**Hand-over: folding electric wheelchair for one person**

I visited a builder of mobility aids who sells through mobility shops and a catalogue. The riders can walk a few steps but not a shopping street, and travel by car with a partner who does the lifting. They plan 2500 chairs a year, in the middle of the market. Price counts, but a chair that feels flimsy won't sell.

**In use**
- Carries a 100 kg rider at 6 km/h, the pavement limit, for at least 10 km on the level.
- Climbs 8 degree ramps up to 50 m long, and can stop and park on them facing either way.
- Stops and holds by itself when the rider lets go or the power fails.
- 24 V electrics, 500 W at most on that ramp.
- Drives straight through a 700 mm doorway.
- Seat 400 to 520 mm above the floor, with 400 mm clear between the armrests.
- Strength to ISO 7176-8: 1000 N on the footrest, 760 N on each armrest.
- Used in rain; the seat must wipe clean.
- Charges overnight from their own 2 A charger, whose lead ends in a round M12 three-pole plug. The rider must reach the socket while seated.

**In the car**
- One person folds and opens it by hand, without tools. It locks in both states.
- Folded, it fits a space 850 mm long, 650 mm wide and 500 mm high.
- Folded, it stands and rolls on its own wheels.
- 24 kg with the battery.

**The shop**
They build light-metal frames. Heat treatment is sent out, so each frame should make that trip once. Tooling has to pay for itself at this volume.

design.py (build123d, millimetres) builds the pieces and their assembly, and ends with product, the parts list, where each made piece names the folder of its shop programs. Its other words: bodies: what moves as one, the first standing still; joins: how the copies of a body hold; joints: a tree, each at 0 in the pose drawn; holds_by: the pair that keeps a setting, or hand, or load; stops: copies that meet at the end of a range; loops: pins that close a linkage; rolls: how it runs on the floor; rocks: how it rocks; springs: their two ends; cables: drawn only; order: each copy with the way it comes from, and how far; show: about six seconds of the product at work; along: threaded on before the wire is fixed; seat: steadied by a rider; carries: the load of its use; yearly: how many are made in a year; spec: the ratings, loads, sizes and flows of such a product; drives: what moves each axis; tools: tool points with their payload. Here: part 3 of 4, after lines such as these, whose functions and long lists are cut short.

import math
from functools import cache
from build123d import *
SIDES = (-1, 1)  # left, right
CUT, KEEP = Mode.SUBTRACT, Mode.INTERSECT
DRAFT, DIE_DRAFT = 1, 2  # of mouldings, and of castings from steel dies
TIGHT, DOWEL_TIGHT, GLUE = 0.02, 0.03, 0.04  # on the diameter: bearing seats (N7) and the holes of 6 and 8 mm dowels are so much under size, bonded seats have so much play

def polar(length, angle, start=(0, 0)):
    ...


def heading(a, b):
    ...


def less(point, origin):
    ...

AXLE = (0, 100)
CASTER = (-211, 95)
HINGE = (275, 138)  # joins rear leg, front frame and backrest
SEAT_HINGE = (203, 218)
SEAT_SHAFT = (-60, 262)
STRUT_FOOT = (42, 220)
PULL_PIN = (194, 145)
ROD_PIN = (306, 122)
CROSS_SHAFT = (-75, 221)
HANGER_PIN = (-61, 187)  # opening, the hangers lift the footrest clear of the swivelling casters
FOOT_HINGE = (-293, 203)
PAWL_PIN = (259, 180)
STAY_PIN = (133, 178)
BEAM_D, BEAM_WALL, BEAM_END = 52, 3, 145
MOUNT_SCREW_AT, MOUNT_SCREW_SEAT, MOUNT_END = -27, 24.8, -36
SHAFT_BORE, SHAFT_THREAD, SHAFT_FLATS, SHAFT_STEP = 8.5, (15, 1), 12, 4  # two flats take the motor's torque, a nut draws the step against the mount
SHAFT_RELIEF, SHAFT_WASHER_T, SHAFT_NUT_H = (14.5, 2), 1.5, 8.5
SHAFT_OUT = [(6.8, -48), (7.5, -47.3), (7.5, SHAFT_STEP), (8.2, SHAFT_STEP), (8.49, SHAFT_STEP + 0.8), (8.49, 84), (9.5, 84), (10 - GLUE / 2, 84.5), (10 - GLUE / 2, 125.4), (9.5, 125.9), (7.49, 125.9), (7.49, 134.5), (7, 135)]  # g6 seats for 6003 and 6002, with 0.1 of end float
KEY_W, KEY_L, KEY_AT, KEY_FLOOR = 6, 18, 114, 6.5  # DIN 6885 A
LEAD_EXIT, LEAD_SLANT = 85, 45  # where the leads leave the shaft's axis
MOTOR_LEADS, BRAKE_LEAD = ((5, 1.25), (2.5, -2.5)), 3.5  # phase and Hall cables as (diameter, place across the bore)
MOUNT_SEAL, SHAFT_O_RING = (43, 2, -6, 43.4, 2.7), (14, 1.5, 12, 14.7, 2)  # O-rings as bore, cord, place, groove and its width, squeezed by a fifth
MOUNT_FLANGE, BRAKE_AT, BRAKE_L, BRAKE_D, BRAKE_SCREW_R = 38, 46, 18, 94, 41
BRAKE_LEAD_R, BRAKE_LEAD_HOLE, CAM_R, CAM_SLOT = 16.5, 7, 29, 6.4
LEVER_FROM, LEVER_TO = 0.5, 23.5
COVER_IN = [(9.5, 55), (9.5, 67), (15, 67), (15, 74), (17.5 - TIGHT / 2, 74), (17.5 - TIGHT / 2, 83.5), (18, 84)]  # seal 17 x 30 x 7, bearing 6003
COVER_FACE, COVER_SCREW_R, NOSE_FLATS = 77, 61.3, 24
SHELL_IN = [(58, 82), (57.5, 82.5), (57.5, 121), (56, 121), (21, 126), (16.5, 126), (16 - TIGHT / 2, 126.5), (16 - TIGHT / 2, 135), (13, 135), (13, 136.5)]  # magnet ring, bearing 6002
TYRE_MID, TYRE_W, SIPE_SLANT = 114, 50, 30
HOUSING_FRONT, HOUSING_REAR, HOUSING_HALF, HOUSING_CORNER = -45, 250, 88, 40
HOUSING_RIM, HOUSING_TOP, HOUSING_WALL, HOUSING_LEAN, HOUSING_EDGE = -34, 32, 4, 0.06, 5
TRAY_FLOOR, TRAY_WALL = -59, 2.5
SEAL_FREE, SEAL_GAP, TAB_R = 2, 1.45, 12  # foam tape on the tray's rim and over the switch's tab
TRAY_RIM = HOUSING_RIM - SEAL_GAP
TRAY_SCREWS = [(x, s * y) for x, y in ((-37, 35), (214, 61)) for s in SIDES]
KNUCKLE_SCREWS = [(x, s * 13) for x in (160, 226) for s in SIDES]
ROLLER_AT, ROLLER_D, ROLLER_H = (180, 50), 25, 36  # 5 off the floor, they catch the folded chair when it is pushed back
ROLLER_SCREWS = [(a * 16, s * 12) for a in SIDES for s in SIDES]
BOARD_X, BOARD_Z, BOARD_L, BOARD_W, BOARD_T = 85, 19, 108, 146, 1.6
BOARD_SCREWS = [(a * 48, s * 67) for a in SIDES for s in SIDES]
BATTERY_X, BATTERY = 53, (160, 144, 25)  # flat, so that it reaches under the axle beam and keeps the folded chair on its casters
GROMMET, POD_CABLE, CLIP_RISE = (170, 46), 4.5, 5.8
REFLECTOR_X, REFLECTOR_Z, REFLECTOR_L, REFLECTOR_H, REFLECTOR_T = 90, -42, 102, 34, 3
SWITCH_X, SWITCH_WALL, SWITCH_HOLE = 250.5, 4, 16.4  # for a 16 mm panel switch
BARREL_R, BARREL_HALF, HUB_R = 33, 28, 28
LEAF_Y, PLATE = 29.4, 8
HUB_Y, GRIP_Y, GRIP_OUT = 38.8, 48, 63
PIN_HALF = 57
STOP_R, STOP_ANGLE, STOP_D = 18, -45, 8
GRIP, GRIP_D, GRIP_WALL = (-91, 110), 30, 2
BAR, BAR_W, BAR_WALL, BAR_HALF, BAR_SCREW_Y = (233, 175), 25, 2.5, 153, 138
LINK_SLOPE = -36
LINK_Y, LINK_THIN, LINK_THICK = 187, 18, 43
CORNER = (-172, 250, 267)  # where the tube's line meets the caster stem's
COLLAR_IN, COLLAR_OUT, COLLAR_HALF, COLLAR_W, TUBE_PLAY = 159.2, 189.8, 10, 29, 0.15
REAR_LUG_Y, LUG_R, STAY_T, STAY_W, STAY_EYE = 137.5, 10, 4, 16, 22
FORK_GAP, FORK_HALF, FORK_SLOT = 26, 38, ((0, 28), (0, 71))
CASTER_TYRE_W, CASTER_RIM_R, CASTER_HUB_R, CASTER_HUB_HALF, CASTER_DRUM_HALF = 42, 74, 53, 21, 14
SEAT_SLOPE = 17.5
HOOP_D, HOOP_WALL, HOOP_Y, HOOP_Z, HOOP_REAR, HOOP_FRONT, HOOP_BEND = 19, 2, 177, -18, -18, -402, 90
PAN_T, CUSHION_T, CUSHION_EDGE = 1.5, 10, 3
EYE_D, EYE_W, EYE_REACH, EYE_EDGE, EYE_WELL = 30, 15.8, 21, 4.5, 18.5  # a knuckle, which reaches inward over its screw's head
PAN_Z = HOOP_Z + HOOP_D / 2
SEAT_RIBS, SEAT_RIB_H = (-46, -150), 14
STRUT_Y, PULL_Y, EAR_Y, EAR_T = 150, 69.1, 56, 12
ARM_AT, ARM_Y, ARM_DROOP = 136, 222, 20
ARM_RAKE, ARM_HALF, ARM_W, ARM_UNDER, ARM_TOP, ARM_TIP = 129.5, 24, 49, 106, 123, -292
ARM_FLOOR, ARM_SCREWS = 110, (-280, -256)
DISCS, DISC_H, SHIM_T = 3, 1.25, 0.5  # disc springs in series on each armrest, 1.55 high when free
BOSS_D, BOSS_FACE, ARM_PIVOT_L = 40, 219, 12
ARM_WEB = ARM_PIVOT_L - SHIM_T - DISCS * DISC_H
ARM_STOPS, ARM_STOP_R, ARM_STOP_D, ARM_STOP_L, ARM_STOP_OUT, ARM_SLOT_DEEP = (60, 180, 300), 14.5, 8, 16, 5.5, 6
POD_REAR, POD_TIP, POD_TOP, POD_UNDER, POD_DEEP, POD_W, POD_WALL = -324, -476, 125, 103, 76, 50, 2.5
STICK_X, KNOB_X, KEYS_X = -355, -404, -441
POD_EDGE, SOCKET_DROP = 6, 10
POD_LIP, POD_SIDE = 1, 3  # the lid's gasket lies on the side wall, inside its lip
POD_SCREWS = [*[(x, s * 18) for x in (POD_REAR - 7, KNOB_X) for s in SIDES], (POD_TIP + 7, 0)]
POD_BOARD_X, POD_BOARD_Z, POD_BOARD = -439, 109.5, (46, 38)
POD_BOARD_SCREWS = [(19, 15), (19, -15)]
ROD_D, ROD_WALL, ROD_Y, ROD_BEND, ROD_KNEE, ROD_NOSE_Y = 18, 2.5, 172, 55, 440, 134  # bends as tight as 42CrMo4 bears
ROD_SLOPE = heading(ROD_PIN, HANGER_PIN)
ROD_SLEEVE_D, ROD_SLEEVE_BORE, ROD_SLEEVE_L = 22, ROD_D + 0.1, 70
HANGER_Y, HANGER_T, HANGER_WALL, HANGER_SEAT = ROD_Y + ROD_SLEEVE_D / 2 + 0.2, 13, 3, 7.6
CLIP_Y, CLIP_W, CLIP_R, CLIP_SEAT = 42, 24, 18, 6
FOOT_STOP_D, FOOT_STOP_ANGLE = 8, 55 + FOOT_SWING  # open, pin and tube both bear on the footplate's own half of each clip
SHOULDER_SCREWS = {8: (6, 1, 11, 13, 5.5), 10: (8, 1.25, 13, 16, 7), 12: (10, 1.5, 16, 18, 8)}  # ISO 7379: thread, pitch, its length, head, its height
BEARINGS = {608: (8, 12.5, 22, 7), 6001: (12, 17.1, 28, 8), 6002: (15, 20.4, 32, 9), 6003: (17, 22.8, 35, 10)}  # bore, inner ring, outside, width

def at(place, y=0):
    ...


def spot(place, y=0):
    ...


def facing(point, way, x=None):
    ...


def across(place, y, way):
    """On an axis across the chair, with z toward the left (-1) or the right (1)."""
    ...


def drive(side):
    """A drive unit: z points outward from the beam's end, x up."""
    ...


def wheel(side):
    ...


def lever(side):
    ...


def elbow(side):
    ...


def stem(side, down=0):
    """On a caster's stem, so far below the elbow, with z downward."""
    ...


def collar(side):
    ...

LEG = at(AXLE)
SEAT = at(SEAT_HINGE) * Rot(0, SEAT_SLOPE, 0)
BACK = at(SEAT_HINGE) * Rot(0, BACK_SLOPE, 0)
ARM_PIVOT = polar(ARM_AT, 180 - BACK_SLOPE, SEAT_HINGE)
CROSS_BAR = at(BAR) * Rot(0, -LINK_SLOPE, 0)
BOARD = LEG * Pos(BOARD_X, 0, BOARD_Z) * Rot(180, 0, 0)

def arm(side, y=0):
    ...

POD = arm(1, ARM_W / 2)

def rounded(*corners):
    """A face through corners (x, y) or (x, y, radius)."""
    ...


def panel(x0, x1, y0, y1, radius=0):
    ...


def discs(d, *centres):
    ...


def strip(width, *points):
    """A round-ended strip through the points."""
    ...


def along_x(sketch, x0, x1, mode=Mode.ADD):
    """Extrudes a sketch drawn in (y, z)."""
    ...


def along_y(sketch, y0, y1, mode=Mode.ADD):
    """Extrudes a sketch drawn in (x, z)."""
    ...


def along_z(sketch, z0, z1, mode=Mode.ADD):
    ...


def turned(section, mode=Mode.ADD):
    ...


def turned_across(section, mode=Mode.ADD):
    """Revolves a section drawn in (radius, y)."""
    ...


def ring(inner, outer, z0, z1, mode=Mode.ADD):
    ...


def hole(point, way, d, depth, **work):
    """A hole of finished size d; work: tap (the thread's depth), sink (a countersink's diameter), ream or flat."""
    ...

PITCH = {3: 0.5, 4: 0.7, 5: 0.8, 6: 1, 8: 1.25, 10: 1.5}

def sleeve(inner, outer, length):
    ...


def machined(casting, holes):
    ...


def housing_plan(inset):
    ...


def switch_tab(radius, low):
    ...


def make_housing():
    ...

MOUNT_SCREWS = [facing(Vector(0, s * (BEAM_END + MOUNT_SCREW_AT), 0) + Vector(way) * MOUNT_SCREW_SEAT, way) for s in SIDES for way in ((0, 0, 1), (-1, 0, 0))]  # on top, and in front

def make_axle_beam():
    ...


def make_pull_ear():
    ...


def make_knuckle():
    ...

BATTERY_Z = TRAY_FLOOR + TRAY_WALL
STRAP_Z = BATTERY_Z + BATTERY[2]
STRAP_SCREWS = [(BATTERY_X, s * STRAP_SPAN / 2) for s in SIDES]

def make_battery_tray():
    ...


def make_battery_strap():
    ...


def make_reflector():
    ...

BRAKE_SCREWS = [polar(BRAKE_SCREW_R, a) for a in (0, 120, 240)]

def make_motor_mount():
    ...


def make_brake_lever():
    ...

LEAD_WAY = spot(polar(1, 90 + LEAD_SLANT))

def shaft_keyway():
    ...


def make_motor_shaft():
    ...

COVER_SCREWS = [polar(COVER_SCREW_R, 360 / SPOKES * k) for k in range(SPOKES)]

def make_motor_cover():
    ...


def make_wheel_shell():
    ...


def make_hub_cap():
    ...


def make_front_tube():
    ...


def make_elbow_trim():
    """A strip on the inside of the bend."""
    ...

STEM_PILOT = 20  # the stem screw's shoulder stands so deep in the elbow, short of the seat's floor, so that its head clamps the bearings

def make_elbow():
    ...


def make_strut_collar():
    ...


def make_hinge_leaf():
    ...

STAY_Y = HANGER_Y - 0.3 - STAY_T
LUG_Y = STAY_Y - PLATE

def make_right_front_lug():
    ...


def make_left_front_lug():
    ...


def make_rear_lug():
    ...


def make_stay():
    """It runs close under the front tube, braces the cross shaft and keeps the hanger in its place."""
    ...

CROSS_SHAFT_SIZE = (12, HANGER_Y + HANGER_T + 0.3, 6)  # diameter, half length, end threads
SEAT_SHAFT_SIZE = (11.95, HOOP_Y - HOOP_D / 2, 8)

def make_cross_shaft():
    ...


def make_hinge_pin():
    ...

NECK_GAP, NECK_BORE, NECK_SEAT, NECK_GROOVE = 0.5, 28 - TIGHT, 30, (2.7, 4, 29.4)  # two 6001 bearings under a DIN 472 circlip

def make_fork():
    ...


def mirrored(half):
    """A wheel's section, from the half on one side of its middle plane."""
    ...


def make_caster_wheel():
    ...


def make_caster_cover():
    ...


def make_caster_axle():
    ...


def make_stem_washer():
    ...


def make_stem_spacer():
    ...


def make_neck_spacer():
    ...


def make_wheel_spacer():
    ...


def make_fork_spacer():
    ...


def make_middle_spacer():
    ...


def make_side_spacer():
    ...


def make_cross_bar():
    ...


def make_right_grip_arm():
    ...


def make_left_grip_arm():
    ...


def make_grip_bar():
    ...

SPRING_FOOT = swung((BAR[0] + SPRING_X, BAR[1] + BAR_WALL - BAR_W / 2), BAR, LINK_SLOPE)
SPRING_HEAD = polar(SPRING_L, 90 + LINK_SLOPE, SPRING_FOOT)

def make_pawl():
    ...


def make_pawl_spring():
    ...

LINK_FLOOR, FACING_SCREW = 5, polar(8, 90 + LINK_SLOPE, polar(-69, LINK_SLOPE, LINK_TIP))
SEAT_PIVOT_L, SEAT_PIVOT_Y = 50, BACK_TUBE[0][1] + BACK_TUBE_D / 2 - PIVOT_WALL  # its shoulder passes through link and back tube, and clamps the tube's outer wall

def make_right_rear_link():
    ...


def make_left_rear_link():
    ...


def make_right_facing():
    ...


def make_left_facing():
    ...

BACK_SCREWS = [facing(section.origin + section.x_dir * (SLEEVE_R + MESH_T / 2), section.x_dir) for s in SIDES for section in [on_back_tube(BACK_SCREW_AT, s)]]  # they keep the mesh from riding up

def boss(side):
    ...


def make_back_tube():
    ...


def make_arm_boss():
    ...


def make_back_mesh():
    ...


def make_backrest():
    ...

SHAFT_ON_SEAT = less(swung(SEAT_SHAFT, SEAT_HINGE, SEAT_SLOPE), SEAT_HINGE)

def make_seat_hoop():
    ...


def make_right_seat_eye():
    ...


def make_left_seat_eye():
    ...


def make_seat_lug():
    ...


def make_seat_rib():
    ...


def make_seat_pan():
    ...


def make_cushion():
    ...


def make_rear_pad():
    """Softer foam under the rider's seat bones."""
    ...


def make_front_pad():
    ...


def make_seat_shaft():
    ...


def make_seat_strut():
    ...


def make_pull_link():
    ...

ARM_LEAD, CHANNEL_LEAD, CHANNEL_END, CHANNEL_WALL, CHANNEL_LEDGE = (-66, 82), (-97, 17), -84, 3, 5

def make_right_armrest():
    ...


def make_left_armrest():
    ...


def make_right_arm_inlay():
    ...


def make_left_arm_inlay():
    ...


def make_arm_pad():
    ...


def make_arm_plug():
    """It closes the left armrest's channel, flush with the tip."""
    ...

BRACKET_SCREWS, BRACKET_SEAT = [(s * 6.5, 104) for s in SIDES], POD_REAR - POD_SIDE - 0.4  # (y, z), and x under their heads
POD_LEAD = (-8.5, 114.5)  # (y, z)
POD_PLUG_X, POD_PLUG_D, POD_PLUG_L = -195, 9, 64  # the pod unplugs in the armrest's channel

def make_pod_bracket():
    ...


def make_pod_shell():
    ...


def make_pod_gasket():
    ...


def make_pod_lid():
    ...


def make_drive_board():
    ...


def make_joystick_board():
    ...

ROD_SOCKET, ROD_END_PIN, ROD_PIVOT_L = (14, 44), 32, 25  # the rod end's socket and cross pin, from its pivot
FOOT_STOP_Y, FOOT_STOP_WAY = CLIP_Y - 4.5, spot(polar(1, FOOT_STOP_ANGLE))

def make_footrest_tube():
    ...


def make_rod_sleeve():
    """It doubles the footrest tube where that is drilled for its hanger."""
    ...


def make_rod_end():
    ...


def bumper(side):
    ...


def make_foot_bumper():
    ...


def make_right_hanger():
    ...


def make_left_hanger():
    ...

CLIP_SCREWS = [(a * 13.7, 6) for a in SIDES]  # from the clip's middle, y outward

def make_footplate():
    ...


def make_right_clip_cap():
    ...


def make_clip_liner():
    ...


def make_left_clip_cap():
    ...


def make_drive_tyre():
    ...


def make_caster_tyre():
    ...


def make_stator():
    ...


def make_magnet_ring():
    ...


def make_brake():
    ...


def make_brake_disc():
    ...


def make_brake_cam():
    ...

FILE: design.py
def make_inner_ring(size):
    bore, land, _, width = BEARINGS[size]
    return sleeve(bore, land, width)


def make_outer_ring(size):
    _, land, outside, width = BEARINGS[size]
    with BuildPart() as race:
        ring(land + 0.1, outside, 0, width)
        chamfer(race.edges().filter_by(GeomType.CIRCLE).group_by(SortBy.RADIUS)[-1], 0.3)
    return race.part


def make_shaft_seal():
    with BuildPart() as seal:
        turned([(10, 0), (14.5, 0), (15, 0.7), (15, 6.3), (14.5, 7), (13.2, 7), (13.2, 2), (10.6, 2), (10.6, 6.6), (10, 6.6), (8.5, 5), (10, 2)])
    return seal.part


def make_o_ring(bore, cord):
    with BuildPart() as seal:
        Torus((bore + cord) / 2, cord / 2)
    return seal.part


def make_circlip():
    with BuildPart() as clip:
        ring(23.6, NECK_GROOVE[2], 0, 1.2)
        along_z(panel(-2.7, 2.7, -20, 0), 0, 1.2, CUT)
    return clip.part


def make_key():
    with BuildPart() as key:
        along_x(shaft_keyway(), KEY_FLOOR, KEY_FLOOR + KEY_W)
    return key.part


def make_disc_spring():
    with BuildPart() as disc:
        turned([(10, 0), (10, 1.1), (5.1, DISC_H), (5.1, DISC_H - 1.1)])
    return disc.part


@cache
def make_bush(bore, length):
    with BuildPart() as bush:
        flange = {8: 15, 10: 18, 12: 20}[bore] / 2
        turned([(bore / 2, 1), (flange, 1), (flange, 0), (bore / 2 + 1, 0), (bore / 2 + 1, 1.8 - length), (bore / 2 + 0.5, 1 - length), (bore / 2, 1 - length)])
    return bush.part


def hex_socket(flats, top, depth):
    with BuildSketch(Plane.XY.offset(top), mode=Mode.PRIVATE) as socket:
        RegularPolygon(flats / 2, 6, major_radius=False)
    extrude(socket.sketch, amount=-depth, mode=CUT)


@cache
def make_shoulder_screw(d, length):
    thread, pitch, run, head, height = SHOULDER_SCREWS[d]
    neck = thread / 2 - 0.7 * pitch
    with BuildPart() as screw:
        turned([(0, -run), (neck, -run), (thread / 2, 0.7 - run), (thread / 2, -2.8), (neck, -2.8), (neck, 0), (d / 2 - 0.01, 0), (d / 2 - 0.01, length),
                (head / 2, length), (head / 2, length + height, 0.6), (0, length + height)])
        hex_socket(d / 2, length + height, 0.6 * height)
    return screw.part


@cache
def make_button_screw(d, length):
    head, height, key = {3: (5.7, 1.65, 2), 4: (7.6, 2.2, 2.5), 5: (9.5, 2.75, 3), 6: (10.5, 3.3, 4), 8: (14, 4.4, 5)}[d]  # ISO 7380
    with BuildPart() as screw:
        turned([(0, -length), (0.4 * d, -length), (d / 2, 0.1 * d - length), (d / 2, 0), (head / 2, 0), (head / 2, 0.15 * height), (0.42 * head, 0.55 * height), (0.24 * head, height), (0, height)])
        hex_socket(key, height, 0.6 * height)
    return screw.part


@cache
def make_sunk_screw(d, length):
    head = 1.12 * d  # ISO 10642
    with BuildPart() as screw:
        turned([(0, -length), (0.4 * d, -length), (d / 2, 0.1 * d - length), (d / 2, d / 2 - head), (head, 0), (0, 0)])
        hex_socket(0.625 * d, 0, 0.4 * d)
    return screw.part


@cache
def make_tapping_screw(d, length):
    with BuildPart() as screw:
        turned([(0, -length), (0.1 * d, -length), (d / 2, 0.8 * d - length), (d / 2, 0), (0.95 * d, 0), (0.95 * d, 0.48 * d), (0.62 * d, 0.83 * d), (0, 0.83 * d)])
        for angle in (0, 90):
            along_z(strip(0.2 * d, polar(-0.35 * d, angle), polar(0.35 * d, angle)), 0.4 * d, d, CUT)
    return screw.part


@cache
def make_nut(d, flats, height):
    with BuildPart() as nut:
        with BuildSketch():
            RegularPolygon(flats / 2, 6, major_radius=False)
            Circle(d / 2, mode=CUT)
        extrude(amount=height)
    return nut.part


@cache
def make_lock_nut():
    with BuildPart() as nut:
        add(make_nut(6, 10, 5.2))
        turned([(3, 5.2), (4.7, 5.2), (4, 7), (3, 7)])
    return nut.part


def make_shaft_nut():
    with BuildPart() as nut:
        add(make_nut(SHAFT_THREAD[0], 22, 6))
        turned([(SHAFT_THREAD[0] / 2, 6), (10.5, 6), (9.5, SHAFT_NUT_H), (SHAFT_THREAD[0] / 2, SHAFT_NUT_H)])
    return nut.part


@cache
def make_dowel(d, length):
    with BuildPart() as pin:
        along_z(discs(d + 0.01), 0, length)  # m6
        chamfer(pin.edges().filter_by(GeomType.CIRCLE), 0.5)
    return pin.part


def make_pawl_pin():
    return machined(make_dowel(8, 100), [hole((0, 0, 100), (0, 0, -1), 5, 12, tap=8)])


def make_battery():
    with BuildPart() as pack:
        Box(*BATTERY, align=(Align.CENTER, Align.CENTER, Align.MIN))
        fillet(pack.edges(), 4)
    return pack.part


def make_tray_seal():
    inner, outer = HOUSING_REAR - 3.6, HOUSING_REAR - 1.4
    with BuildPart() as tape:
        along_z(housing_plan(0.2), TRAY_RIM, TRAY_RIM + SEAL_FREE)
        along_z(housing_plan(2.9), TRAY_RIM, TRAY_RIM + SEAL_FREE, CUT)
        along_x(switch_tab(TAB_R + SEAL_FREE, TRAY_RIM), inner, outer)
        along_x(switch_tab(TAB_R, TRAY_RIM), inner - 3, outer + 3, CUT)
        split(bisect_by=Plane.XY.offset(TRAY_RIM))
    return tape.part


def make_potting(bore, leads):
    with BuildPart() as plug:
        along_z(discs(bore - GLUE), 0, 10)
        for d, y in leads:
            along_z(discs(d + 0.1, (0, y)), 0, 10, CUT)
    return plug.part


def make_lead_sleeve():  # it lines the corner in the shaft
    with BuildPart() as hose:
        with BuildLine() as path:
            Polyline((0, 0, -15), (0, 0, 0), LEAD_WAY * 19)
        with BuildSketch(Plane.XY.offset(-15)):
            Circle((SHAFT_BORE - GLUE) / 2)
            Circle(SHAFT_BORE / 2 - 0.4, mode=CUT)
        sweep(path=path.wire(), transition=Transition.RIGHT)
    return hose.part


def make_cable_clip(d=POD_CABLE):
    with BuildPart() as clip:
        along_z(panel(-7, 7, -6, 6, 2), 0, 1.5)
        along_x(discs(d + 2.6, (0, CLIP_RISE)) + panel(-d / 2, d / 2, 1, CLIP_RISE), -3, 3)
        along_x(discs(d, (0, CLIP_RISE)), -7, 7, CUT)
        along_x(panel(-0.36 * d, 0.36 * d, CLIP_RISE, 2 * CLIP_RISE + 1), -3, 3, CUT)
    return clip.part


def make_main_switch():
    with BuildPart() as switch:
        turned([(0, -26), (7, -26), (7, -15), (8, -15), (8, 0), (9, 0), (9, 1.2), (8.2, 2), (6, 2), (6, 2.3), (0, 2.3)])
        for y in (-4, 4):
            along_z(panel(-1.4, 1.4, y - 0.25, y + 0.25), -33, -26)
    return switch.part


def make_roller_fork():
    """A plate with two cheeks and a riveted axle; z points away from the tray."""
    axle = ROLLER_H - ROLLER_D / 2
    with BuildPart() as bracket:
        along_z(panel(-21, 21, -17, 17, 4), 0, 1.5)
        for y in (-6.75, 6.75):
            along_y(rounded((-12, 1), (12, 1), (5, axle + 5, 4), (-5, axle + 5, 4)), y - 0.75, y + 0.75)
        along_y(discs(4, (0, axle)), -8.3, 8.3)
        along_z(discs(3.2, *ROLLER_SCREWS), 0, 1.5, CUT)
    return bracket.part


def make_roller():
    with BuildPart() as roller:
        turned_across(mirrored([(2.1, 5.8), (5, 5.8), (5, 5), (ROLLER_D / 2, 5, 1.5)]))
    return roller.part


def make_grommet(d, bore, wall):
    with BuildPart() as grommet:
        turned([(bore / 2, 1.5), (d / 2 + 1.2, 1.5), (d / 2 + 1.2, 0), (d / 2, 0), (d / 2, -wall), (d / 2 + 1, -wall), (d / 2, -wall - 1.5), (bore / 2, -wall - 1.5)])
    return grommet.part


def make_joystick_base():
    with BuildPart() as base:
        turned([(0, -28), (15, -28), (15, 0), (23, 0), (23, 4), (21.5, 5), (21, 0.5), (0, 0.5)])
        with Locations((0, 0, -2)):
            Sphere(7.05, mode=CUT)
    return base.part


def make_joystick():
    with BuildPart() as stick:
        with Locations((0, 0, -2)):
            Sphere(7)
        bellows = [p for r, z in ((20, 9), (17, 17), (13, 25)) for p in ((r - 7, z - 3.5), (r + 1, z, 1.2), (r - 7, z + 4))]
        turned([(0, 0), (3, 0), (3, 5.5), *bellows, (3.5, 32), (7.5, 43, 14), (5, 52, 4), (0, 52)])
    return stick.part


def make_speed_pot():
    with BuildPart() as pot:
        turned([(0, -8), (8.5, -8), (8.5, 0), (3.5, 0), (3.5, 6.5), (3.03, 6.5), (3.03, -2), (0, -2)])
    return pot.part


def make_speed_knob():
    with BuildPart() as knob:
        turned([(0, -2), (3, -2), (3, 7.5), (10, 7.5), (10, 3), (13.5, 3), (13, 18, 2), (0, 18)])
    return knob.part


def make_keypad():
    with BuildPart() as keys:
        along_z(panel(-21, 21, -19, 19, 8), 0, 0.6)
        for x in (-9, 9):
            along_z(strip(9, (x, -4), (x, 4)), 0.6, 1.8)
    return keys.part


def make_charging_socket():
    with BuildPart() as socket:
        turned([(0, -9), (6, -9), (6, -2), (7.5, -2), (7.5, 0), (6, 0), (6, 7), (4.8, 7), (4.8, 1), (4, 1), (4, 6.5), (0, 6.5)])
        along_z(discs(1.1, *[polar(2.5, a) for a in (90, 210, 330)]), 1, 7, CUT)
    return socket.part


def make_pod_plug():
    with BuildPart() as plug:
        turned(mirrored([(0, POD_PLUG_L / 2), (3, POD_PLUG_L / 2), (POD_PLUG_D / 2, POD_PLUG_L / 2 - 8)]))
    return plug.part


# ================================================================ assembly
CASTER_PLANE = {s: across(CASTER, s * CORNER[1], 1) for s in SIDES}
STAY_SLOPE = heading(CROSS_SHAFT, STAY_PIN)
FOOT = at(FOOT_HINGE)
DOWN = Rot(180, 0, 0)
ROLLERS = [LEG * Pos(ROLLER_AT[0], s * ROLLER_AT[1], TRAY_FLOOR) * DOWN for s in SIDES]
CABLE_CLIPS = [LEG * Pos(212, GROMMET[1], HOUSING_TOP), CROSS_BAR * facing((0, BAR_HALF + 9, -BAR_W / 2 - 1), (0, 0, -1), (0, 1, 0))]

if __name__ == "__main__":
    shell, cover, shaft, mount, release, cap = make_wheel_shell(), make_motor_cover(), make_motor_shaft(), make_motor_mount(), make_brake_lever(), make_hub_cap()
    drive_tyre, stator, magnets, brake, disc, cam = make_drive_tyre(), make_stator(), make_magnet_ring(), make_brake(), make_brake_disc(), make_brake_cam()
    fork, caster_wheel, caster_tyre, bend, clamp, rod_end = make_fork(), make_caster_wheel(), make_caster_tyre(), make_elbow(), make_strut_collar(), make_rod_end()
    switch = LEG * facing((SWITCH_X, 0, HOUSING_RIM), (1, 0, 0), (0, 0, 1))
    socket = POD * Pos(KNOB_X, 0, POD_UNDER - SOCKET_DROP + POD_WALL) * DOWN
    assembly = Compound(children=[
        LEG * make_housing(),  # Housing-1
        LEG * make_axle_beam(),  # Axle beam-1
        *[at(PULL_PIN, s * (EAR_Y + EAR_T / 2)) * make_pull_ear() for s in SIDES],  # Pull ear
        at(HINGE) * make_knuckle(),  # Knuckle-1
        *[LEG * Pos(x, y, HOUSING_TOP - HOUSING_WALL) * DOWN * sleeve(8, 14, 1) for x, y in KNUCKLE_SCREWS],  # Sealing washer
        *[LEG * Pos(x, y, HOUSING_TOP - HOUSING_WALL - 1) * DOWN * make_button_screw(8, 16) for x, y in KNUCKLE_SCREWS],  # Knuckle screw
        *[across(HINGE, s * BARREL_HALF, s) * make_bush(12, 15) for s in SIDES],  # Barrel bush
        *[across(polar(STOP_R, STOP_ANGLE, HINGE), s * (LEAF_Y + PLATE), -s) * make_dowel(STOP_D, 32) for s in SIDES],  # Stop pin
        LEG * make_battery_tray(),  # Battery tray-1
        LEG * make_tray_seal(),  # Tray seal-1
        *[LEG * Pos(x, y, HOUSING_RIM - 4) * DOWN * sleeve(4, 8, 1) for x, y in TRAY_SCREWS],  # Tray washer
        *[LEG * Pos(x, y, HOUSING_RIM - 5) * DOWN * make_button_screw(4, 12) for x, y in TRAY_SCREWS],  # Tray screw
        LEG * Pos(BATTERY_X, 0, BATTERY_Z) * make_battery(),  # Battery-1
        LEG * Pos(BATTERY_X, 0, STRAP_Z) * make_battery_strap(),  # Battery strap-1
        *[LEG * Pos(x, y, STRAP_Z + 2) * make_tapping_screw(4.2, 16) for x, y in STRAP_SCREWS],  # Strap screw
        *[LEG * Pos(0, s * HOUSING_HALF, HOUSING_RIM) * Rot(-s * DRAFT, 0, 0) * across((REFLECTOR_X, REFLECTOR_Z - HOUSING_RIM), 0, s) * make_reflector() for s in SIDES],  # Reflector
        *[place * make_roller_fork() for place in ROLLERS],  # Roller fork
        *[place * Pos(0, 0, ROLLER_H - ROLLER_D / 2) * make_roller() for place in ROLLERS],  # Roller
        *[place * Pos(x, y, 1.5) * make_tapping_screw(2.9, 9.5) for place in ROLLERS for x, y in ROLLER_SCREWS],  # Roller screw
        switch * make_main_switch(),  # Main switch-1
        switch * Pos(0, 0, -7) * make_nut(16, 18, 3),  # Switch nut-1
        LEG * Pos(*GROMMET, HOUSING_TOP) * make_grommet(10, POD_CABLE, HOUSING_WALL),  # Grommet-1
        *[place * make_cable_clip() for place in CABLE_CLIPS],  # Cable clip
        BOARD * make_drive_board(),  # Drive board-1
        *[BOARD * Pos(x, y, BOARD_T) * make_button_screw(3, 8) for x, y in BOARD_SCREWS],  # Board screw

        *[drive(s) * mount for s in SIDES],  # Motor mount
        *[drive(s) * Pos(0, 0, MOUNT_SEAL[2]) * make_o_ring(*MOUNT_SEAL[:2]) for s in SIDES],  # Mount seal
        *[LEG * place * sleeve(8, 14, 1) for place in MOUNT_SCREWS],  # Mount washer
        *[LEG * place * Pos(0, 0, 1) * make_button_screw(8, 16) for place in MOUNT_SCREWS],  # Mount screw
        *[at(AXLE, s * (BEAM_END + (LEVER_FROM + LEVER_TO) / 2)) * release for s in SIDES],  # Brake lever
        *[lever(s) * Pos(-CAM_R, 0, 10) * make_dowel(6, 40) for s in SIDES],  # Lever pin
        *[drive(s) * brake for s in SIDES],  # Brake
        *[wheel(s) * disc for s in SIDES],  # Brake disc
        *[lever(s) * cam for s in SIDES],  # Brake cam
        *[drive(s) * Pos(*p, MOUNT_FLANGE) * DOWN * make_button_screw(4, 16) for s in SIDES for p in BRAKE_SCREWS],  # Brake screw
        *[drive(s) * shaft for s in SIDES],  # Motor shaft
        *[drive(s) * Pos(0, 0, SHAFT_O_RING[2]) * make_o_ring(*SHAFT_O_RING[:2]) for s in SIDES],  # Shaft O-ring
        *[drive(s) * Pos(0, 0, MOUNT_END) * DOWN * sleeve(15.2, 25, SHAFT_WASHER_T) for s in SIDES],  # Shaft washer
        *[drive(s) * Pos(0, 0, MOUNT_END - SHAFT_WASHER_T) * DOWN * make_shaft_nut() for s in SIDES],  # Shaft nut
        *[drive(s) * make_key() for s in SIDES],  # Stator key
        *[drive(s) * Pos(0, 0, LEAD_EXIT) * make_lead_sleeve() for s in SIDES],  # Lead sleeve

        *[drive(s) * Pos(0, 0, SHAFT_OUT[0][1]) * Rot(0, 0, 90 - 90 * s) * make_potting(SHAFT_BORE, MOTOR_LEADS) for s in SIDES],  # Shaft potting
        *[drive(s) * Pos(-BRAKE_LEAD_R, 0, MOUNT_END) * make_potting(BRAKE_LEAD_HOLE, [(BRAKE_LEAD, 0)]) for s in SIDES],  # Mount potting
        *[drive(s) * stator for s in SIDES],  # Stator
        *[wheel(s) * magnets for s in SIDES],  # Magnet ring
        *[wheel(s) * shell for s in SIDES],  # Wheel shell
        *[wheel(s) * cover for s in SIDES],  # Motor cover
        *[wheel(s) * Pos(*p, COVER_FACE) * DOWN * make_button_screw(3, 12) for s in SIDES for p in COVER_SCREWS],  # Cover screw
        *[wheel(s) * Pos(0, 0, COVER_IN[1][1]) * make_shaft_seal() for s in SIDES],  # Shaft seal
        *[drive(s) * Pos(0, 0, COVER_IN[3][1]) * make_inner_ring(6003) for s in SIDES],  # Cover bearing inner
        *[wheel(s) * Pos(0, 0, COVER_IN[3][1]) * make_outer_ring(6003) for s in SIDES],  # Cover bearing outer
        *[drive(s) * Pos(0, 0, SHELL_IN[4][1]) * make_inner_ring(6002) for s in SIDES],  # Shell bearing inner
        *[wheel(s) * Pos(0, 0, SHELL_IN[4][1]) * make_outer_ring(6002) for s in SIDES],  # Shell bearing outer
        *[wheel(s) * Pos(0, 0, SHELL_IN[-1][1]) * cap for s in SIDES],  # Hub cap
        *[wheel(s) * Pos(0, 0, TYRE_MID) * drive_tyre for s in SIDES],  # Drive tyre

        at(STRUT_FOOT) * make_front_tube(),  # Front tube-1
        *[elbow(s) * bend for s in SIDES],  # Elbow
        *[elbow(s) * make_elbow_trim() for s in SIDES],  # Elbow trim
        *[collar(s) * clamp for s in SIDES],  # Strut collar
        *[at(HINGE, s * (LEAF_Y + PLATE / 2)) * make_hinge_leaf() for s in SIDES],  # Hinge leaf
        *[across(HINGE, s * (LEAF_Y + PLATE), s) * make_bush(12, 9) for s in SIDES],  # Leaf bush
        at(CROSS_SHAFT, -LUG_Y) * make_left_front_lug(),  # Left front lug-1
        at(CROSS_SHAFT, LUG_Y) * make_right_front_lug(),  # Right front lug-1
        *[at(STAY_PIN, s * (REAR_LUG_Y + PLATE / 2)) * make_rear_lug() for s in SIDES],  # Rear lug
        *[facing(spot(CROSS_SHAFT, s * STAY_Y), (0, s, 0), spot(polar(1, STAY_SLOPE))) * make_stay() for s in SIDES],  # Stay
        *[across(STAY_PIN, s * (REAR_LUG_Y + PLATE + STAY_T), s) * make_button_screw(6, 12) for s in SIDES],  # Stay screw
        across(CROSS_SHAFT, 0, 1) * make_cross_shaft(),  # Cross shaft-1
        *[across(CROSS_SHAFT, s * CROSS_SHAFT_SIZE[1], s) * sleeve(6.4, 18, 1.6) for s in SIDES],  # Cross shaft washer
        *[across(CROSS_SHAFT, s * (CROSS_SHAFT_SIZE[1] + 1.6), s) * make_button_screw(6, 12) for s in SIDES],  # Cross shaft screw

        *[at(CASTER, s * CORNER[1]) * fork for s in SIDES],  # Fork
        *[stem(s, -STEM_PILOT) * make_shoulder_screw(12, STEM_PILOT + NECK_SEAT) for s in SIDES],  # Stem screw
        *[stem(s) * make_stem_washer() for s in SIDES],  # Stem washer
        *[stem(s, z) * make_inner_ring(6001) for s in SIDES for z in (4, 22)],  # Stem bearing inner
        *[stem(s, z) * make_outer_ring(6001) for s in SIDES for z in (4, 22)],  # Stem bearing outer
        *[stem(s, 12) * make_stem_spacer() for s in SIDES],  # Stem spacer
        *[stem(s, 12) * make_neck_spacer() for s in SIDES],  # Neck spacer
        *[stem(s, NECK_GROOVE[1] - 1.25) * make_circlip() for s in SIDES],  # Circlip
        *[CASTER_PLANE[s] * caster_wheel for s in SIDES],  # Caster wheel
        *[across(CASTER, s * CORNER[1], w) * make_caster_cover() for s in SIDES for w in SIDES],  # Caster cover
        *[CASTER_PLANE[s] * caster_tyre for s in SIDES],  # Caster tyre
        *[CASTER_PLANE[s] * Pos(0, 0, z) * make_inner_ring(608) for s in SIDES for z in (-CASTER_HUB_HALF, 14)],  # Caster bearing inner
        *[CASTER_PLANE[s] * Pos(0, 0, z) * make_outer_ring(608) for s in SIDES for z in (-CASTER_HUB_HALF, 14)],  # Caster bearing outer
        *[CASTER_PLANE[s] * Pos(0, 0, -14) * make_wheel_spacer() for s in SIDES],  # Wheel spacer
        *[across(CASTER, s * CORNER[1] + w * CASTER_HUB_HALF, w) * make_fork_spacer() for s in SIDES for w in SIDES],  # Fork spacer
        *[CASTER_PLANE[s] * make_caster_axle() for s in SIDES],  # Caster axle
        *[across(CASTER, s * CORNER[1] + w * (FORK_HALF - 3), w) * make_button_screw(5, 8) for s in SIDES for w in SIDES],  # Axle screw

        CROSS_BAR * make_cross_bar(),  # Cross bar-1
        at(HINGE) * make_left_grip_arm(),  # Left grip arm-1
        at(HINGE) * make_right_grip_arm(),  # Right grip arm-1
        at(HINGE) * across(GRIP, -GRIP_Y, 1) * make_grip_bar(),  # Grip bar-1
        across(HINGE, 0, 1) * make_hinge_pin(),  # Hinge pin-1
        *[across(HINGE, s * PIN_HALF, s) * make_button_screw(8, 12) for s in SIDES],  # Hinge screw
        at(PAWL_PIN) * make_pawl(),  # Pawl-1
        across(PAWL_PIN, -50, 1) * make_pawl_pin(),  # Pawl pin-1
        facing(spot(SPRING_FOOT), spot(less(SPRING_HEAD, SPRING_FOOT))) * make_pawl_spring(),  # Pawl spring-1
        at(SEAT_HINGE, -LINK_Y) * make_left_rear_link(),  # Left rear link-1
        at(SEAT_HINGE, LINK_Y) * make_right_rear_link(),  # Right rear link-1
        at(SEAT_HINGE, -LINK_Y) * make_left_facing(),  # Left facing-1
        at(SEAT_HINGE, LINK_Y) * make_right_facing(),  # Right facing-1
        *[at(SEAT_HINGE) * across(FACING_SCREW, s * LINK_Y, -s) * make_tapping_screw(2.9, 13) for s in SIDES],  # Facing screw
        *[CROSS_BAR * Pos(0, s * BAR_SCREW_Y, -BAR_W / 2) * DOWN * make_button_screw(6, 16) for s in SIDES],  # Bar screw
        BACK * make_back_tube(),  # Back tube-1
        *[BACK * boss(s) * make_arm_boss() for s in SIDES],  # Arm boss
        *[BACK * boss(s) * Pos(*polar(ARM_STOP_R, a), ARM_STOP_OUT - ARM_STOP_L) * make_dowel(ARM_STOP_D, ARM_STOP_L) for s in SIDES for a in ARM_STOPS],  # Arm stop pin
        BACK * make_back_mesh(),  # Back mesh-1
        *[BACK * place * make_button_screw(4, 12) for place in BACK_SCREWS],  # Back screw
        BACK * make_backrest(),  # Backrest-1

        SEAT * Pos(0, 0, HOOP_Z) * make_seat_hoop(),  # Seat hoop-1
        SEAT * Pos(0, -HOOP_Y, 0) * make_left_seat_eye(),  # Left seat eye-1
        SEAT * Pos(0, HOOP_Y, 0) * make_right_seat_eye(),  # Right seat eye-1
        *[across(SEAT_HINGE, s * HOOP_Y + w * EYE_W / 2, w) * make_bush(10, 7) for s in SIDES for w in SIDES],  # Eye bush
        *[across(SEAT_HINGE, s * SEAT_PIVOT_Y, -s) * make_shoulder_screw(10, SEAT_PIVOT_L) for s in SIDES],  # Seat pivot
        *[across(SEAT_HINGE, s * LINK_Y, -s) * sleeve(10.2, 18, 1) for s in SIDES],  # Seat shim
        *[SEAT * at(SHAFT_ON_SEAT, s * (HOOP_Y - HOOP_D / 2 - PLATE / 2)) * make_seat_lug() for s in SIDES],  # Seat lug
        *[SEAT * Pos(x, 0, HOOP_Z) * Rot(0, 0, 90) * make_seat_rib() for x in SEAT_RIBS],  # Seat rib
        SEAT * Pos(0, 0, PAN_Z) * make_seat_pan(),  # Seat pan-1
        SEAT * Pos(0, 0, PAN_Z + PAN_T) * make_cushion(),  # Cushion-1
        SEAT * Pos(0, 0, PAN_Z + PAN_T) * make_rear_pad(),  # Rear pad-1
        SEAT * Pos(0, 0, PAN_Z + PAN_T) * make_front_pad(),  # Front pad-1
        across(SEAT_SHAFT, 0, 1) * make_seat_shaft(),  # Seat shaft-1
        *[across(SEAT_SHAFT, s * SEAT_SHAFT_SIZE[1], s) * make_button_screw(8, 12) for s in SIDES],  # Seat shaft screw
        across(SEAT_SHAFT, 1.2 - PULL_Y, 1) * make_middle_spacer(),  # Middle spacer-1
        *[across(SEAT_SHAFT, s * (PULL_Y + PLATE + 0.2), s) * make_side_spacer() for s in SIDES],  # Side spacer
        *[at(STRUT_FOOT, s * (STRUT_Y + PLATE / 2)) * make_seat_strut() for s in SIDES],  # Seat strut
        *[across(SEAT_SHAFT, s * (STRUT_Y + PLATE), s) * make_bush(12, 9) for s in SIDES],  # Strut head bush
        *[across(STRUT_FOOT, s * (STRUT_Y + PLATE), s) * make_bush(8, 7.5) for s in SIDES],  # Strut foot bush
        *[across(STRUT_FOOT, s * (COLLAR_OUT - 40), s) * make_shoulder_screw(8, 40) for s in SIDES],  # Strut pivot
        *[across(STRUT_FOOT, s * (COLLAR_OUT - 40), -s) * sleeve(6.4, 12, 1.6) for s in SIDES],  # Strut washer
        *[across(STRUT_FOOT, s * (COLLAR_OUT - 41.6), -s) * make_lock_nut() for s in SIDES],  # Strut nut
        *[at(PULL_PIN, s * (PULL_Y + PLATE / 2)) * make_pull_link() for s in SIDES],  # Pull link
        *[across(SEAT_SHAFT, s * PULL_Y, -s) * make_bush(12, 9) for s in SIDES],  # Pull head bush
        *[across(PULL_PIN, s * PULL_Y, -s) * make_bush(8, 7.5) for s in SIDES],  # Pull foot bush
        *[across(PULL_PIN, s * (EAR_Y + EAR_T), s) * make_shoulder_screw(8, 10) for s in SIDES],  # Pull pivot

        arm(-1) * make_left_armrest(),  # Left armrest-1
        arm(1) * make_right_armrest(),  # Right armrest-1
        arm(1) * across(ARM_LEAD, 0, -1) * make_grommet(10, 7, 4),  # Arm grommet-1
        arm(1) * Pos(*CHANNEL_LEAD, ARM_FLOOR - 8) * sleeve(14, 16 - GLUE, 9),  # Arm sleeve-1
        *[across(ARM_PIVOT, s * (BOSS_FACE + ARM_WEB), s) * sleeve(10.2, 20, SHIM_T) for s in SIDES],  # Arm shim
        *[across(ARM_PIVOT, s * (BOSS_FACE + ARM_WEB + SHIM_T + DISC_H * (k + k % 2)), s * (-1) ** k) * make_disc_spring() for s in SIDES for k in range(DISCS)],  # Disc spring
        *[across(ARM_PIVOT, s * BOSS_FACE, s) * make_shoulder_screw(10, ARM_PIVOT_L) for s in SIDES],  # Arm pivot
        arm(-1) * make_left_arm_inlay(),  # Left arm inlay-1
        arm(1) * make_right_arm_inlay(),  # Right arm inlay-1
        *[arm(s, ARM_W / 2 - 0.5) * make_arm_pad() for s in SIDES],  # Arm pad
        arm(-1, ARM_W / 2) * make_arm_plug(),  # Arm plug-1
        *[arm(-1, ARM_W / 2) * Pos(x, 0, ARM_UNDER) * DOWN * make_sunk_screw(4, 12) for x in ARM_SCREWS],  # Plug screw
        *[POD * Pos(x, 0, ARM_UNDER) * DOWN * make_sunk_screw(4, 12) for x in ARM_SCREWS],  # Tongue screw
        POD * make_pod_bracket(),  # Pod bracket-1
        *[POD * facing((BRACKET_SEAT, y, z), (-1, 0, 0)) * make_button_screw(4, 12) for y, z in BRACKET_SCREWS],  # Bracket screw
        POD * make_pod_shell(),  # Pod shell-1
        POD * facing((POD_REAR, *POD_LEAD), (1, 0, 0)) * make_grommet(7, POD_CABLE, POD_SIDE + 0.2),  # Pod grommet-1
        POD * Pos(POD_PLUG_X, 0, ARM_FLOOR) * make_cable_clip(POD_PLUG_D),  # Plug clip-1
        POD * facing((POD_PLUG_X, 0, ARM_FLOOR + CLIP_RISE), (1, 0, 0)) * make_pod_plug(),  # Pod plug-1
        POD * Pos(0, 0, POD_TOP - POD_WALL - SEAL_GAP) * make_pod_gasket(),  # Pod gasket-1
        POD * make_pod_lid(),  # Pod lid-1
        *[POD * Pos(x, y, POD_TOP - 12.5) * DOWN * make_tapping_screw(2.9, 9.5) for x, y in POD_SCREWS],  # Lid screw
        POD * Pos(POD_BOARD_X, 0, POD_BOARD_Z) * make_joystick_board(),  # Joystick board-1
        *[POD * Pos(POD_BOARD_X + x, y, POD_BOARD_Z + BOARD_T) * make_tapping_screw(2.2, 6.5) for x, y in POD_BOARD_SCREWS],  # Pod board screw
        POD * Pos(STICK_X, 0, POD_TOP) * make_joystick_base(),  # Joystick base-1
        POD * Pos(STICK_X, 0, POD_TOP) * make_joystick(),  # Joystick-1
        POD * Pos(STICK_X, 0, POD_TOP - POD_WALL - 4) * make_nut(30, 34, 4),  # Joystick nut-1
        POD * Pos(KNOB_X, 0, POD_TOP - POD_WALL) * make_speed_pot(),  # Speed pot-1
        POD * Pos(KNOB_X, 0, POD_TOP) * make_nut(7, 10, 2),  # Pot nut-1
        POD * Pos(KNOB_X, 0, POD_TOP - POD_WALL) * make_speed_knob(),  # Speed knob-1
        POD * Pos(KEYS_X, 0, POD_TOP) * make_keypad(),  # Keypad-1
        socket * make_charging_socket(),  # Charging socket-1
        socket * Pos(0, 0, POD_WALL) * make_nut(12, 14, 2),  # Socket nut-1

        at(ROD_PIN) * make_footrest_tube(),  # Footrest tube-1
        *[at(HANGER_PIN, s * ROD_Y) * Rot(0, 90 - ROD_SLOPE, 0) * make_rod_sleeve() for s in SIDES],  # Rod sleeve
        *[at(ROD_PIN, s * ROD_Y) * Rot(0, -ROD_SLOPE, 0) * Rot(90 - 90 * s, 0, 0) * rod_end for s in SIDES],  # Rod end
        *[across(polar(ROD_END_PIN, ROD_SLOPE, ROD_PIN), s * ROD_Y - 12, 1) * sleeve(3, 5, 24) for s in SIDES],  # Rod end pin
        *[across(ROD_PIN, s * LINK_Y, -s) * make_shoulder_screw(8, ROD_PIVOT_L) for s in SIDES],  # Rod pivot
        at(CROSS_SHAFT, -HANGER_Y) * make_left_hanger(),  # Left hanger-1
        at(CROSS_SHAFT, HANGER_Y) * make_right_hanger(),  # Right hanger-1
        *[across(HANGER_PIN, s * (ROD_Y - ROD_SLEEVE_D / 2), s) * make_shoulder_screw(8, 30) for s in SIDES],  # Hanger pivot
        *[across(HANGER_PIN, s * (ROD_Y - ROD_SLEEVE_D / 2), -s) * sleeve(6.4, 12, 1.6) for s in SIDES],  # Hanger washer
        *[across(HANGER_PIN, s * (ROD_Y - ROD_SLEEVE_D / 2 - 1.6), -s) * make_lock_nut() for s in SIDES],  # Hanger nut
        *[facing(spot(FOOT_HINGE, s * FOOT_STOP_Y) - FOOT_STOP_WAY * 8.6, FOOT_STOP_WAY) * make_dowel(FOOT_STOP_D, 24) for s in SIDES],  # Foot stop pin
        *[bumper(s) * make_foot_bumper() for s in SIDES],  # Foot bumper
        FOOT * make_footplate(),  # Footplate-1
        FOOT * Pos(0, -CLIP_Y, 0) * make_left_clip_cap(),  # Left clip cap-1
        FOOT * Pos(0, CLIP_Y, 0) * make_right_clip_cap(),  # Right clip cap-1
        *[FOOT * Pos(0, s * (CLIP_Y + CLIP_SCREWS[0][1]), 0) * make_clip_liner() for s in SIDES],  # Clip liner
        *[FOOT * Pos(x, s * (CLIP_Y + y), -CLIP_SEAT) * DOWN * make_button_screw(4, 16) for s in SIDES for x, y in CLIP_SCREWS],  # Clip screw
    ])


# ================================================================ product
GREEN, BLACK, GREY, SILVER = "#3f9f18 paint", "#1c1c1e paint", "#6c6c6e paint", "#9a9a9c paint"
DARK, INLAY = "#1f1f21 plastic", "#2e2e30 plastic"
ALLOY, CAST, SHEET = "aluminium 6061-T6", "aluminium A356", "aluminium 5052-H32"  # castings leave the foundry in T6; weldments are solution-treated, quenched and aged before they are coated
DIE_CAST = "aluminium A380"
STEEL, TOUGH, STAINLESS = "structural steel S355", "alloy steel 42CrMo4", "stainless steel 303"
MADE = {
    "Housing": (CAST, GREY), "Axle beam": (ALLOY, GREY), "Pull ear": (ALLOY, GREY), "Knuckle": (CAST, SILVER),
    "Battery tray": ("PC-ABS V0", DARK), "Battery strap": (SHEET, "aluminium"), "Reflector": ("acrylic", "#c4c4c6 plastic"), "Drive board": ("FR4", "green plastic"),
    "Motor mount": (ALLOY, "aluminium"), "Brake lever": (DIE_CAST, "aluminium"), "Motor shaft": (TOUGH, "steel"),
    "Wheel shell": (DIE_CAST, "aluminium"), "Motor cover": (DIE_CAST, "aluminium"), "Hub cap": (SHEET, "aluminium"),
    "Front tube": (ALLOY, GREEN), "Elbow": (CAST, GREEN), "Elbow trim": ("ASA", DARK), "Strut collar": (CAST, BLACK), "Hinge leaf": (ALLOY, BLACK),
    "Left front lug": (CAST, BLACK), "Right front lug": (CAST, BLACK), "Rear lug": (ALLOY, BLACK), "Stay": (SHEET, BLACK), "Cross shaft": ("steel C45", BLACK),
    "Fork": (CAST, GREEN), "Caster wheel": (DIE_CAST, BLACK), "Caster cover": ("ASA", DARK), "Caster axle": (STAINLESS, "stainless steel"),
    "Stem washer": (STAINLESS, "stainless steel"), "Stem spacer": (ALLOY, "aluminium"), "Neck spacer": (ALLOY, "aluminium"), "Wheel spacer": (ALLOY, "aluminium"), "Fork spacer": (ALLOY, "aluminium"),
    "Cross bar": (ALLOY, BLACK), "Left grip arm": (CAST, BLACK), "Right grip arm": (CAST, BLACK), "Grip bar": (ALLOY, BLACK),
    "Hinge pin": (TOUGH, "zinc steel"), "Pawl": (CAST, BLACK), "Pawl spring": ("stainless steel 304", "stainless steel"),
    "Left rear link": (CAST, GREY), "Right rear link": (CAST, GREY), "Left facing": ("ASA", INLAY), "Right facing": ("ASA", INLAY),
    "Back tube": (TOUGH, BLACK), "Arm boss": (STEEL, BLACK), "Back mesh": ("fabric", "#101010 clear"), "Backrest": ("foam", "#262628 plastic"),
    "Seat hoop": (ALLOY, BLACK), "Left seat eye": (CAST, BLACK), "Right seat eye": (CAST, BLACK), "Seat lug": (ALLOY, BLACK), "Seat rib": (ALLOY, BLACK), "Seat pan": (ALLOY, BLACK),
    "Cushion": ("foam", "#38383a plastic"), "Rear pad": ("foam", "#0c0c0c plastic"), "Front pad": ("foam", "#0c0c0c plastic"),
    "Seat shaft": (TOUGH, "zinc steel"), "Middle spacer": (ALLOY, BLACK), "Side spacer": (ALLOY, BLACK), "Seat strut": (ALLOY, BLACK), "Pull link": (ALLOY, BLACK),
    "Left armrest": (CAST, GREEN), "Right armrest": (CAST, GREEN), "Left arm inlay": ("ASA", INLAY), "Right arm inlay": ("ASA", INLAY), "Arm pad": ("PVC", INLAY), "Arm plug": ("ASA", INLAY),
    "Pod bracket": (CAST, "#2e2e30 paint"), "Pod shell": ("ASA", INLAY), "Pod lid": ("ASA", INLAY), "Pod gasket": ("foam", "black rubber"), "Joystick board": ("FR4", "green plastic"),
    "Footrest tube": (TOUGH, BLACK), "Rod sleeve": (STEEL, BLACK), "Rod end": ("PA6-GF30", DARK), "Left hanger": ("PA6-GF30", DARK), "Right hanger": ("PA6-GF30", DARK), "Foot bumper": ("rubber EPDM", "black rubber"),
    "Footplate": (CAST, "#2e2e30 paint"), "Left clip cap": (CAST, "#2e2e30 paint"), "Right clip cap": (CAST, "#2e2e30 paint"), "Clip liner": ("rubber EPDM", "black rubber"),
}


def unit(name, material, finish, grams, **more):
    return {"bought": name, "material": material, "finish": finish, "grams": grams, **more}


def thread(male, d, pitch, start, end, place=(0, 0)):
    return {"male": male, "d": d, "pitch": pitch, "from": [*place, start], "to": [*place, end]}


def standard(name, *pieces):
    return {piece: {"bought": name, "finish": "blackened steel"} for piece in pieces}


def shoulder_screw(d, length, grams):
    size, pitch, run = SHOULDER_SCREWS[d][:3]
    return unit(f"shoulder screw {d} x {length}, M{size}, ISO 7379, 12.9", "alloy steel 12.9", "blackened steel", grams, threads=[thread(True, size, pitch, -2.8, -run)])


def bush(bore, length, flange):
    return unit(f"flanged plain bush {bore} x {bore + 2} x {length}, flange {flange}, plastic", "filled pa6 with solid lubricant", "dark grey plastic", 0.7)


MOTOR = "frameless outer-rotor hub motor 115 x 32, 24 V 120 W, 7 N m at 160 rpm, Hall sensors and winding thermistor"
BRAKE = "thin spring-applied brake 12 N m, 24 V 19 W, 94 x 18, with release cam and switch"
JOYSTICK = "two-axis Hall joystick 5 V, two channels an axis, spring-centred, with bellows, M30, IP65 with its panel seal"
POT = "rotary potentiometer 16 mm, 10k linear, M7, with knob, IP65 with its shaft and panel seals"
SWITCH = "panel push button 16 mm, latching, flush, 3 A, IP67 with its panel seal"
ROLLER = "fixed castor with a 25 mm polyamide wheel, plate 42 x 34, 36 high"
SOCKET = "round charging socket M12, female, 3 poles, 60 V 4 A, IP67 with its panel seal"
BOUGHT = {
    **standard("ISO7380 M3x8", "Board screw"), **standard("ISO7380 M3x12", "Cover screw"), **standard("ISO7380 M4x12", "Tray screw", "Bracket screw"), **standard("ISO10642 M4x12", "Tongue screw"), **standard("ISO7380 M4x16", "Brake screw", "Clip screw"),
    **standard("ISO7380 M5x8", "Axle screw"), **standard("ISO7380 M6x16", "Bar screw"), **standard("ISO7380 M6x12", "Stay screw", "Cross shaft screw"),
    **standard("ISO7380 M8x12", "Hinge screw", "Seat shaft screw"), **standard("ISO7380 M8x16", "Knuckle screw", "Mount screw"),
    **standard("ISO7040 M6", "Strut nut", "Hanger nut"), **standard("ISO7089 M6", "Strut washer", "Hanger washer"),
    **standard("TAPPING 4.2x16", "Strap screw"),
    "Back screw": unit("button head screw M4 x 12, ISO 7380, with thread lock patch", "steel", "blackened steel", 1.5, threads=[thread(True, 4, PITCH[4], 0, -12)]),
    "Plug screw": unit("countersunk thread-forming screw for plastics 4 x 12", "steel", "blackened steel", 1.3, threads=[thread(True, 4, -1.8, -2.5, -12)]),
    **standard("TAPPING 2.9x9.5", "Lid screw", "Roller screw"), **standard("TAPPING 2.9x13", "Facing screw"), **standard("TAPPING 2.2x6.5", "Pod board screw"),
    **{f"{place} bearing {race}": {"bought": f"BEARING {size}"} for place, size in (("Cover", 6003), ("Shell", 6002), ("Stem", 6001), ("Caster", 608)) for race in ("inner", "outer")},
    "Stem screw": shoulder_screw(12, STEM_PILOT + NECK_SEAT, 67), "Seat pivot": shoulder_screw(10, SEAT_PIVOT_L, 45), "Arm pivot": shoulder_screw(10, ARM_PIVOT_L, 21), "Strut pivot": shoulder_screw(8, 40, 23),
    "Rod pivot": shoulder_screw(8, ROD_PIVOT_L, 17), "Hanger pivot": shoulder_screw(8, 30, 19), "Pull pivot": shoulder_screw(8, 10, 11),
    "Barrel bush": bush(12, 15, 20), "Leaf bush": bush(12, 9, 20), "Strut head bush": bush(12, 9, 20), "Pull head bush": bush(12, 9, 20),
    "Eye bush": bush(10, 7, 18), "Strut foot bush": bush(8, 7.5, 15), "Pull foot bush": bush(8, 7.5, 15),
    **{name: unit(f"hardened dowel pin {size}, steel, ISO 8734", "hardened steel", "steel", grams) for name, size, grams in (("Stop pin", "8 m6 x 32", 12.6), ("Lever pin", "6 m6 x 40", 8.8), ("Arm stop pin", "8 m6 x 16", 6.3), ("Foot stop pin", "8 m6 x 24", 9.4))},
    "Pawl pin": unit("hardened dowel pin 8 m6 x 100 with pulling thread M5, ISO 8735", "hardened steel", "steel", 38),
    **dict.fromkeys(("Sealing washer", "Mount washer"), unit("self-centring bonded seal for M8, 14 x 1, drawn as clamped", "steel with an NBR lip", "zinc steel", 0.7)),
    "Tray washer": unit("self-centring bonded seal for M4, 8 x 1, drawn as clamped", "steel with an NBR lip", "zinc steel", 0.3),
    **{name: {"bought": f"ORING {seal[0]}x{seal[1]}", "material": "rubber NBR", "finish": "black rubber"} for name, seal in (("Mount seal", MOUNT_SEAL), ("Shaft O-ring", SHAFT_O_RING))},
    "Shaft washer": unit("hardened support washer 15 x 25 x 1.5", "hardened steel", "steel", 3.6),
    "Shaft nut": unit("thin nylon-insert lock nut M15x1, 22 across flats", "steel", "zinc steel", 12, threads=[thread(False, *SHAFT_THREAD, 0, SHAFT_NUT_H)]),
    "Rod end pin": unit("slotted spring pin ISO 8752 5 x 24, heavy duty", "spring steel", "blackened steel", 2.3),
    "Disc spring": unit("disc spring DIN 2093 A, 20 x 10.2 x 1.1, pressed from 1.55 to 1.25, 1370 N", "spring steel 51CrV4", "phosphated, dark grey", 2),
    "Cross shaft washer": unit("large washer ISO 7093 6.4 x 18 x 1.6", "steel", "blackened steel", 2.8),
    "Arm shim": unit("hardened shim washer 10.2 x 20 x 0.5", "hardened steel", "steel", 0.9),
    "Seat shim": unit("shim ring 10 x 18, picked from 0.2 to 2 thick to suit the welded seat", "steel", "steel", 1.4),
    "Circlip": unit("bore circlip DIN 472 28 x 1.2, groove 29.4 x 1.3", "spring steel", "blackened spring steel", 1.8, flexible=True),
    "Stator key": unit("parallel key 6 x 6 x 18 with round ends, DIN 6885", "steel C45", "steel", 4.7),
    "Shaft seal": unit("rotary shaft seal 17 x 30 x 7, type A, nbr", "rubber", "black rubber", 7.4),
    "Grommet": unit("rubber grommet for a 10 mm hole, 10 x 4.5, 4 mm panel", "rubber", "black rubber", 0.6),
    "Tray seal": unit("self-adhesive sealing tape, closed-cell EPDM foam, 2 thick", "foam", "black rubber", 1),
    "Shaft potting": unit("silicone potting compound, 0.6 g", "silicone", "black rubber", 0.6), "Mount potting": unit("silicone potting compound, 0.5 g", "silicone", "black rubber", 0.5),
    "Cable clip": unit("self-adhesive cable clip for a 4.5 mm cable", "PA6", DARK, 0.6), "Plug clip": unit("self-adhesive cable clip for a 9 mm cable", "PA6", DARK, 0.6),
    "Arm grommet": unit("rubber grommet for a 10 mm hole, 10 x 7, 4 mm panel", "rubber", "black rubber", 0.5),
    "Pod grommet": unit("sealing strain-relief grommet for a 7 mm hole, gripping a 4.5 mm cable", "rubber", "black rubber", 0.3),
    "Pod plug": unit("moulded in-line plug and socket, 9 mm, 6 poles, 3 A, keyed, IP67", "PVC", "black rubber", 6),
    "Lead sleeve": unit("silicone-glass sleeving 8 x 0.4, 34 long", "silicone", "black rubber", 0.5), "Arm sleeve": unit("cable bush 16 x 14 x 9", "silicone", "black rubber", 0.5),
    "Drive tyre": unit("solid tyre 200 x 50", "rubber", "black rubber", 460), "Caster tyre": unit("solid tyre 190 x 42", "rubber", "black rubber", 380),
    "Stator": unit(MOTOR, "electrical steel and copper", "copper", 1150), "Magnet ring": unit(MOTOR, "steel and NdFeB", "nickel", 400),
    "Brake": unit(BRAKE, "mild steel S235", "zinc steel", 600, threads=[thread(False, 4, 0.7, BRAKE_AT, BRAKE_AT + 10, p) for p in BRAKE_SCREWS]),
    "Brake disc": unit(BRAKE, "steel hub, aluminium disc with linings", "black linings", 50), "Brake cam": unit(BRAKE, "mild steel S235", "zinc steel", 70),
    "Battery": unit("lithium-ion battery pack 7S2P of 21700 cells, 24 V 10 Ah, 250 Wh, 40 A, with protection board and thermistor", "lithium cells in a sleeve", "blue plastic", 1100),
    "Roller fork": unit(ROLLER, "steel", "zinc steel", 28), "Roller": unit(ROLLER, "PA6", DARK, 6),
    "Main switch": unit(SWITCH, "stainless steel 304", "stainless steel", 16, threads=[thread(True, 16, 1, 0, -15)]),
    "Switch nut": unit("panel nut M16x1", "nickel brass", "nickel", 2.4, threads=[thread(False, 16, 1, 0, 3)]),
    "Joystick base": unit(JOYSTICK, "PA6-GF30", DARK, 35, threads=[thread(True, 30, 1.5, 0, -14)]), "Joystick": unit(JOYSTICK, "steel stick, rubber bellows", "black rubber", 22),
    "Joystick nut": unit("panel nut M30x1.5", "PA6", DARK, 2, threads=[thread(False, 30, 1.5, 0, 4)]),
    "Speed pot": unit(POT, "steel", "zinc steel", 6, threads=[thread(True, 7, 0.75, 0, 6.5)]), "Speed knob": unit(POT, "ABS", DARK, 7),
    "Pot nut": unit("panel nut M7x0.75", "steel", "zinc steel", 0.7, threads=[thread(False, 7, 0.75, 0, 2)]),
    "Keypad": unit("self-adhesive membrane keypad, sealed, 2 keys and 4 gauge lamps, 5 V", "PET", INLAY, 2),
    "Charging socket": unit(SOCKET, "PA6-GF30", DARK, 6, threads=[thread(True, 12, 1, 0, 7)]),
    "Socket nut": unit("panel nut M12x1", "brass, blackened", "blackened steel", 1, threads=[thread(False, 12, 1, 0, 2)]),
}

HAND = {-1: "left", 1: "right"}
UP, BELOW, AHEAD, Y = (0, 0, 1), (0, 0, -1), (-1, 0, 0), (0, 1, 0)
SEAT_UP, SEAT_BACK, ARM_UP, ARM_BACK = [spot(polar(1, a)) for a in (90 - SEAT_SLOPE, -SEAT_SLOPE, 90 + ARM_DROOP, ARM_DROOP)]
BAR_UP, ROD_WAY = spot(polar(1, 90 + LINK_SLOPE)), spot(polar(1, ROD_SLOPE))


def one(piece, side):
    """The copy on that side; a name in lower case has a left and a right piece."""
    return f"{HAND[side].title()} {piece}-1" if piece.islower() else f"{piece}-{1 + (side > 0)}"


def some(piece, side, count):
    return [f"{piece}-{k + 1 + count * (side > 0)}" for k in range(count)]


def every(piece, count=2):
    return [f"{piece}-{k + 1}" for k in range(count)]


def pairs(*pieces):
    return [one(piece, s) for piece in pieces for s in SIDES]


def put(copies, way=None, travel=60):
    step = {"put": [copies] if isinstance(copies, str) else copies}
    return step if way is None else {**step, "from": way, "travel": travel}


def built(name, steps, way, travel):
    return [{"group": name, "steps": steps}, put("@" + name, way, travel)]


def hinge(name, on, moves, point, axis=Y, **more):
    return {"name": name, "type": "hinge", "on": on, "moves": moves, "at": point, "axis": axis, **more}
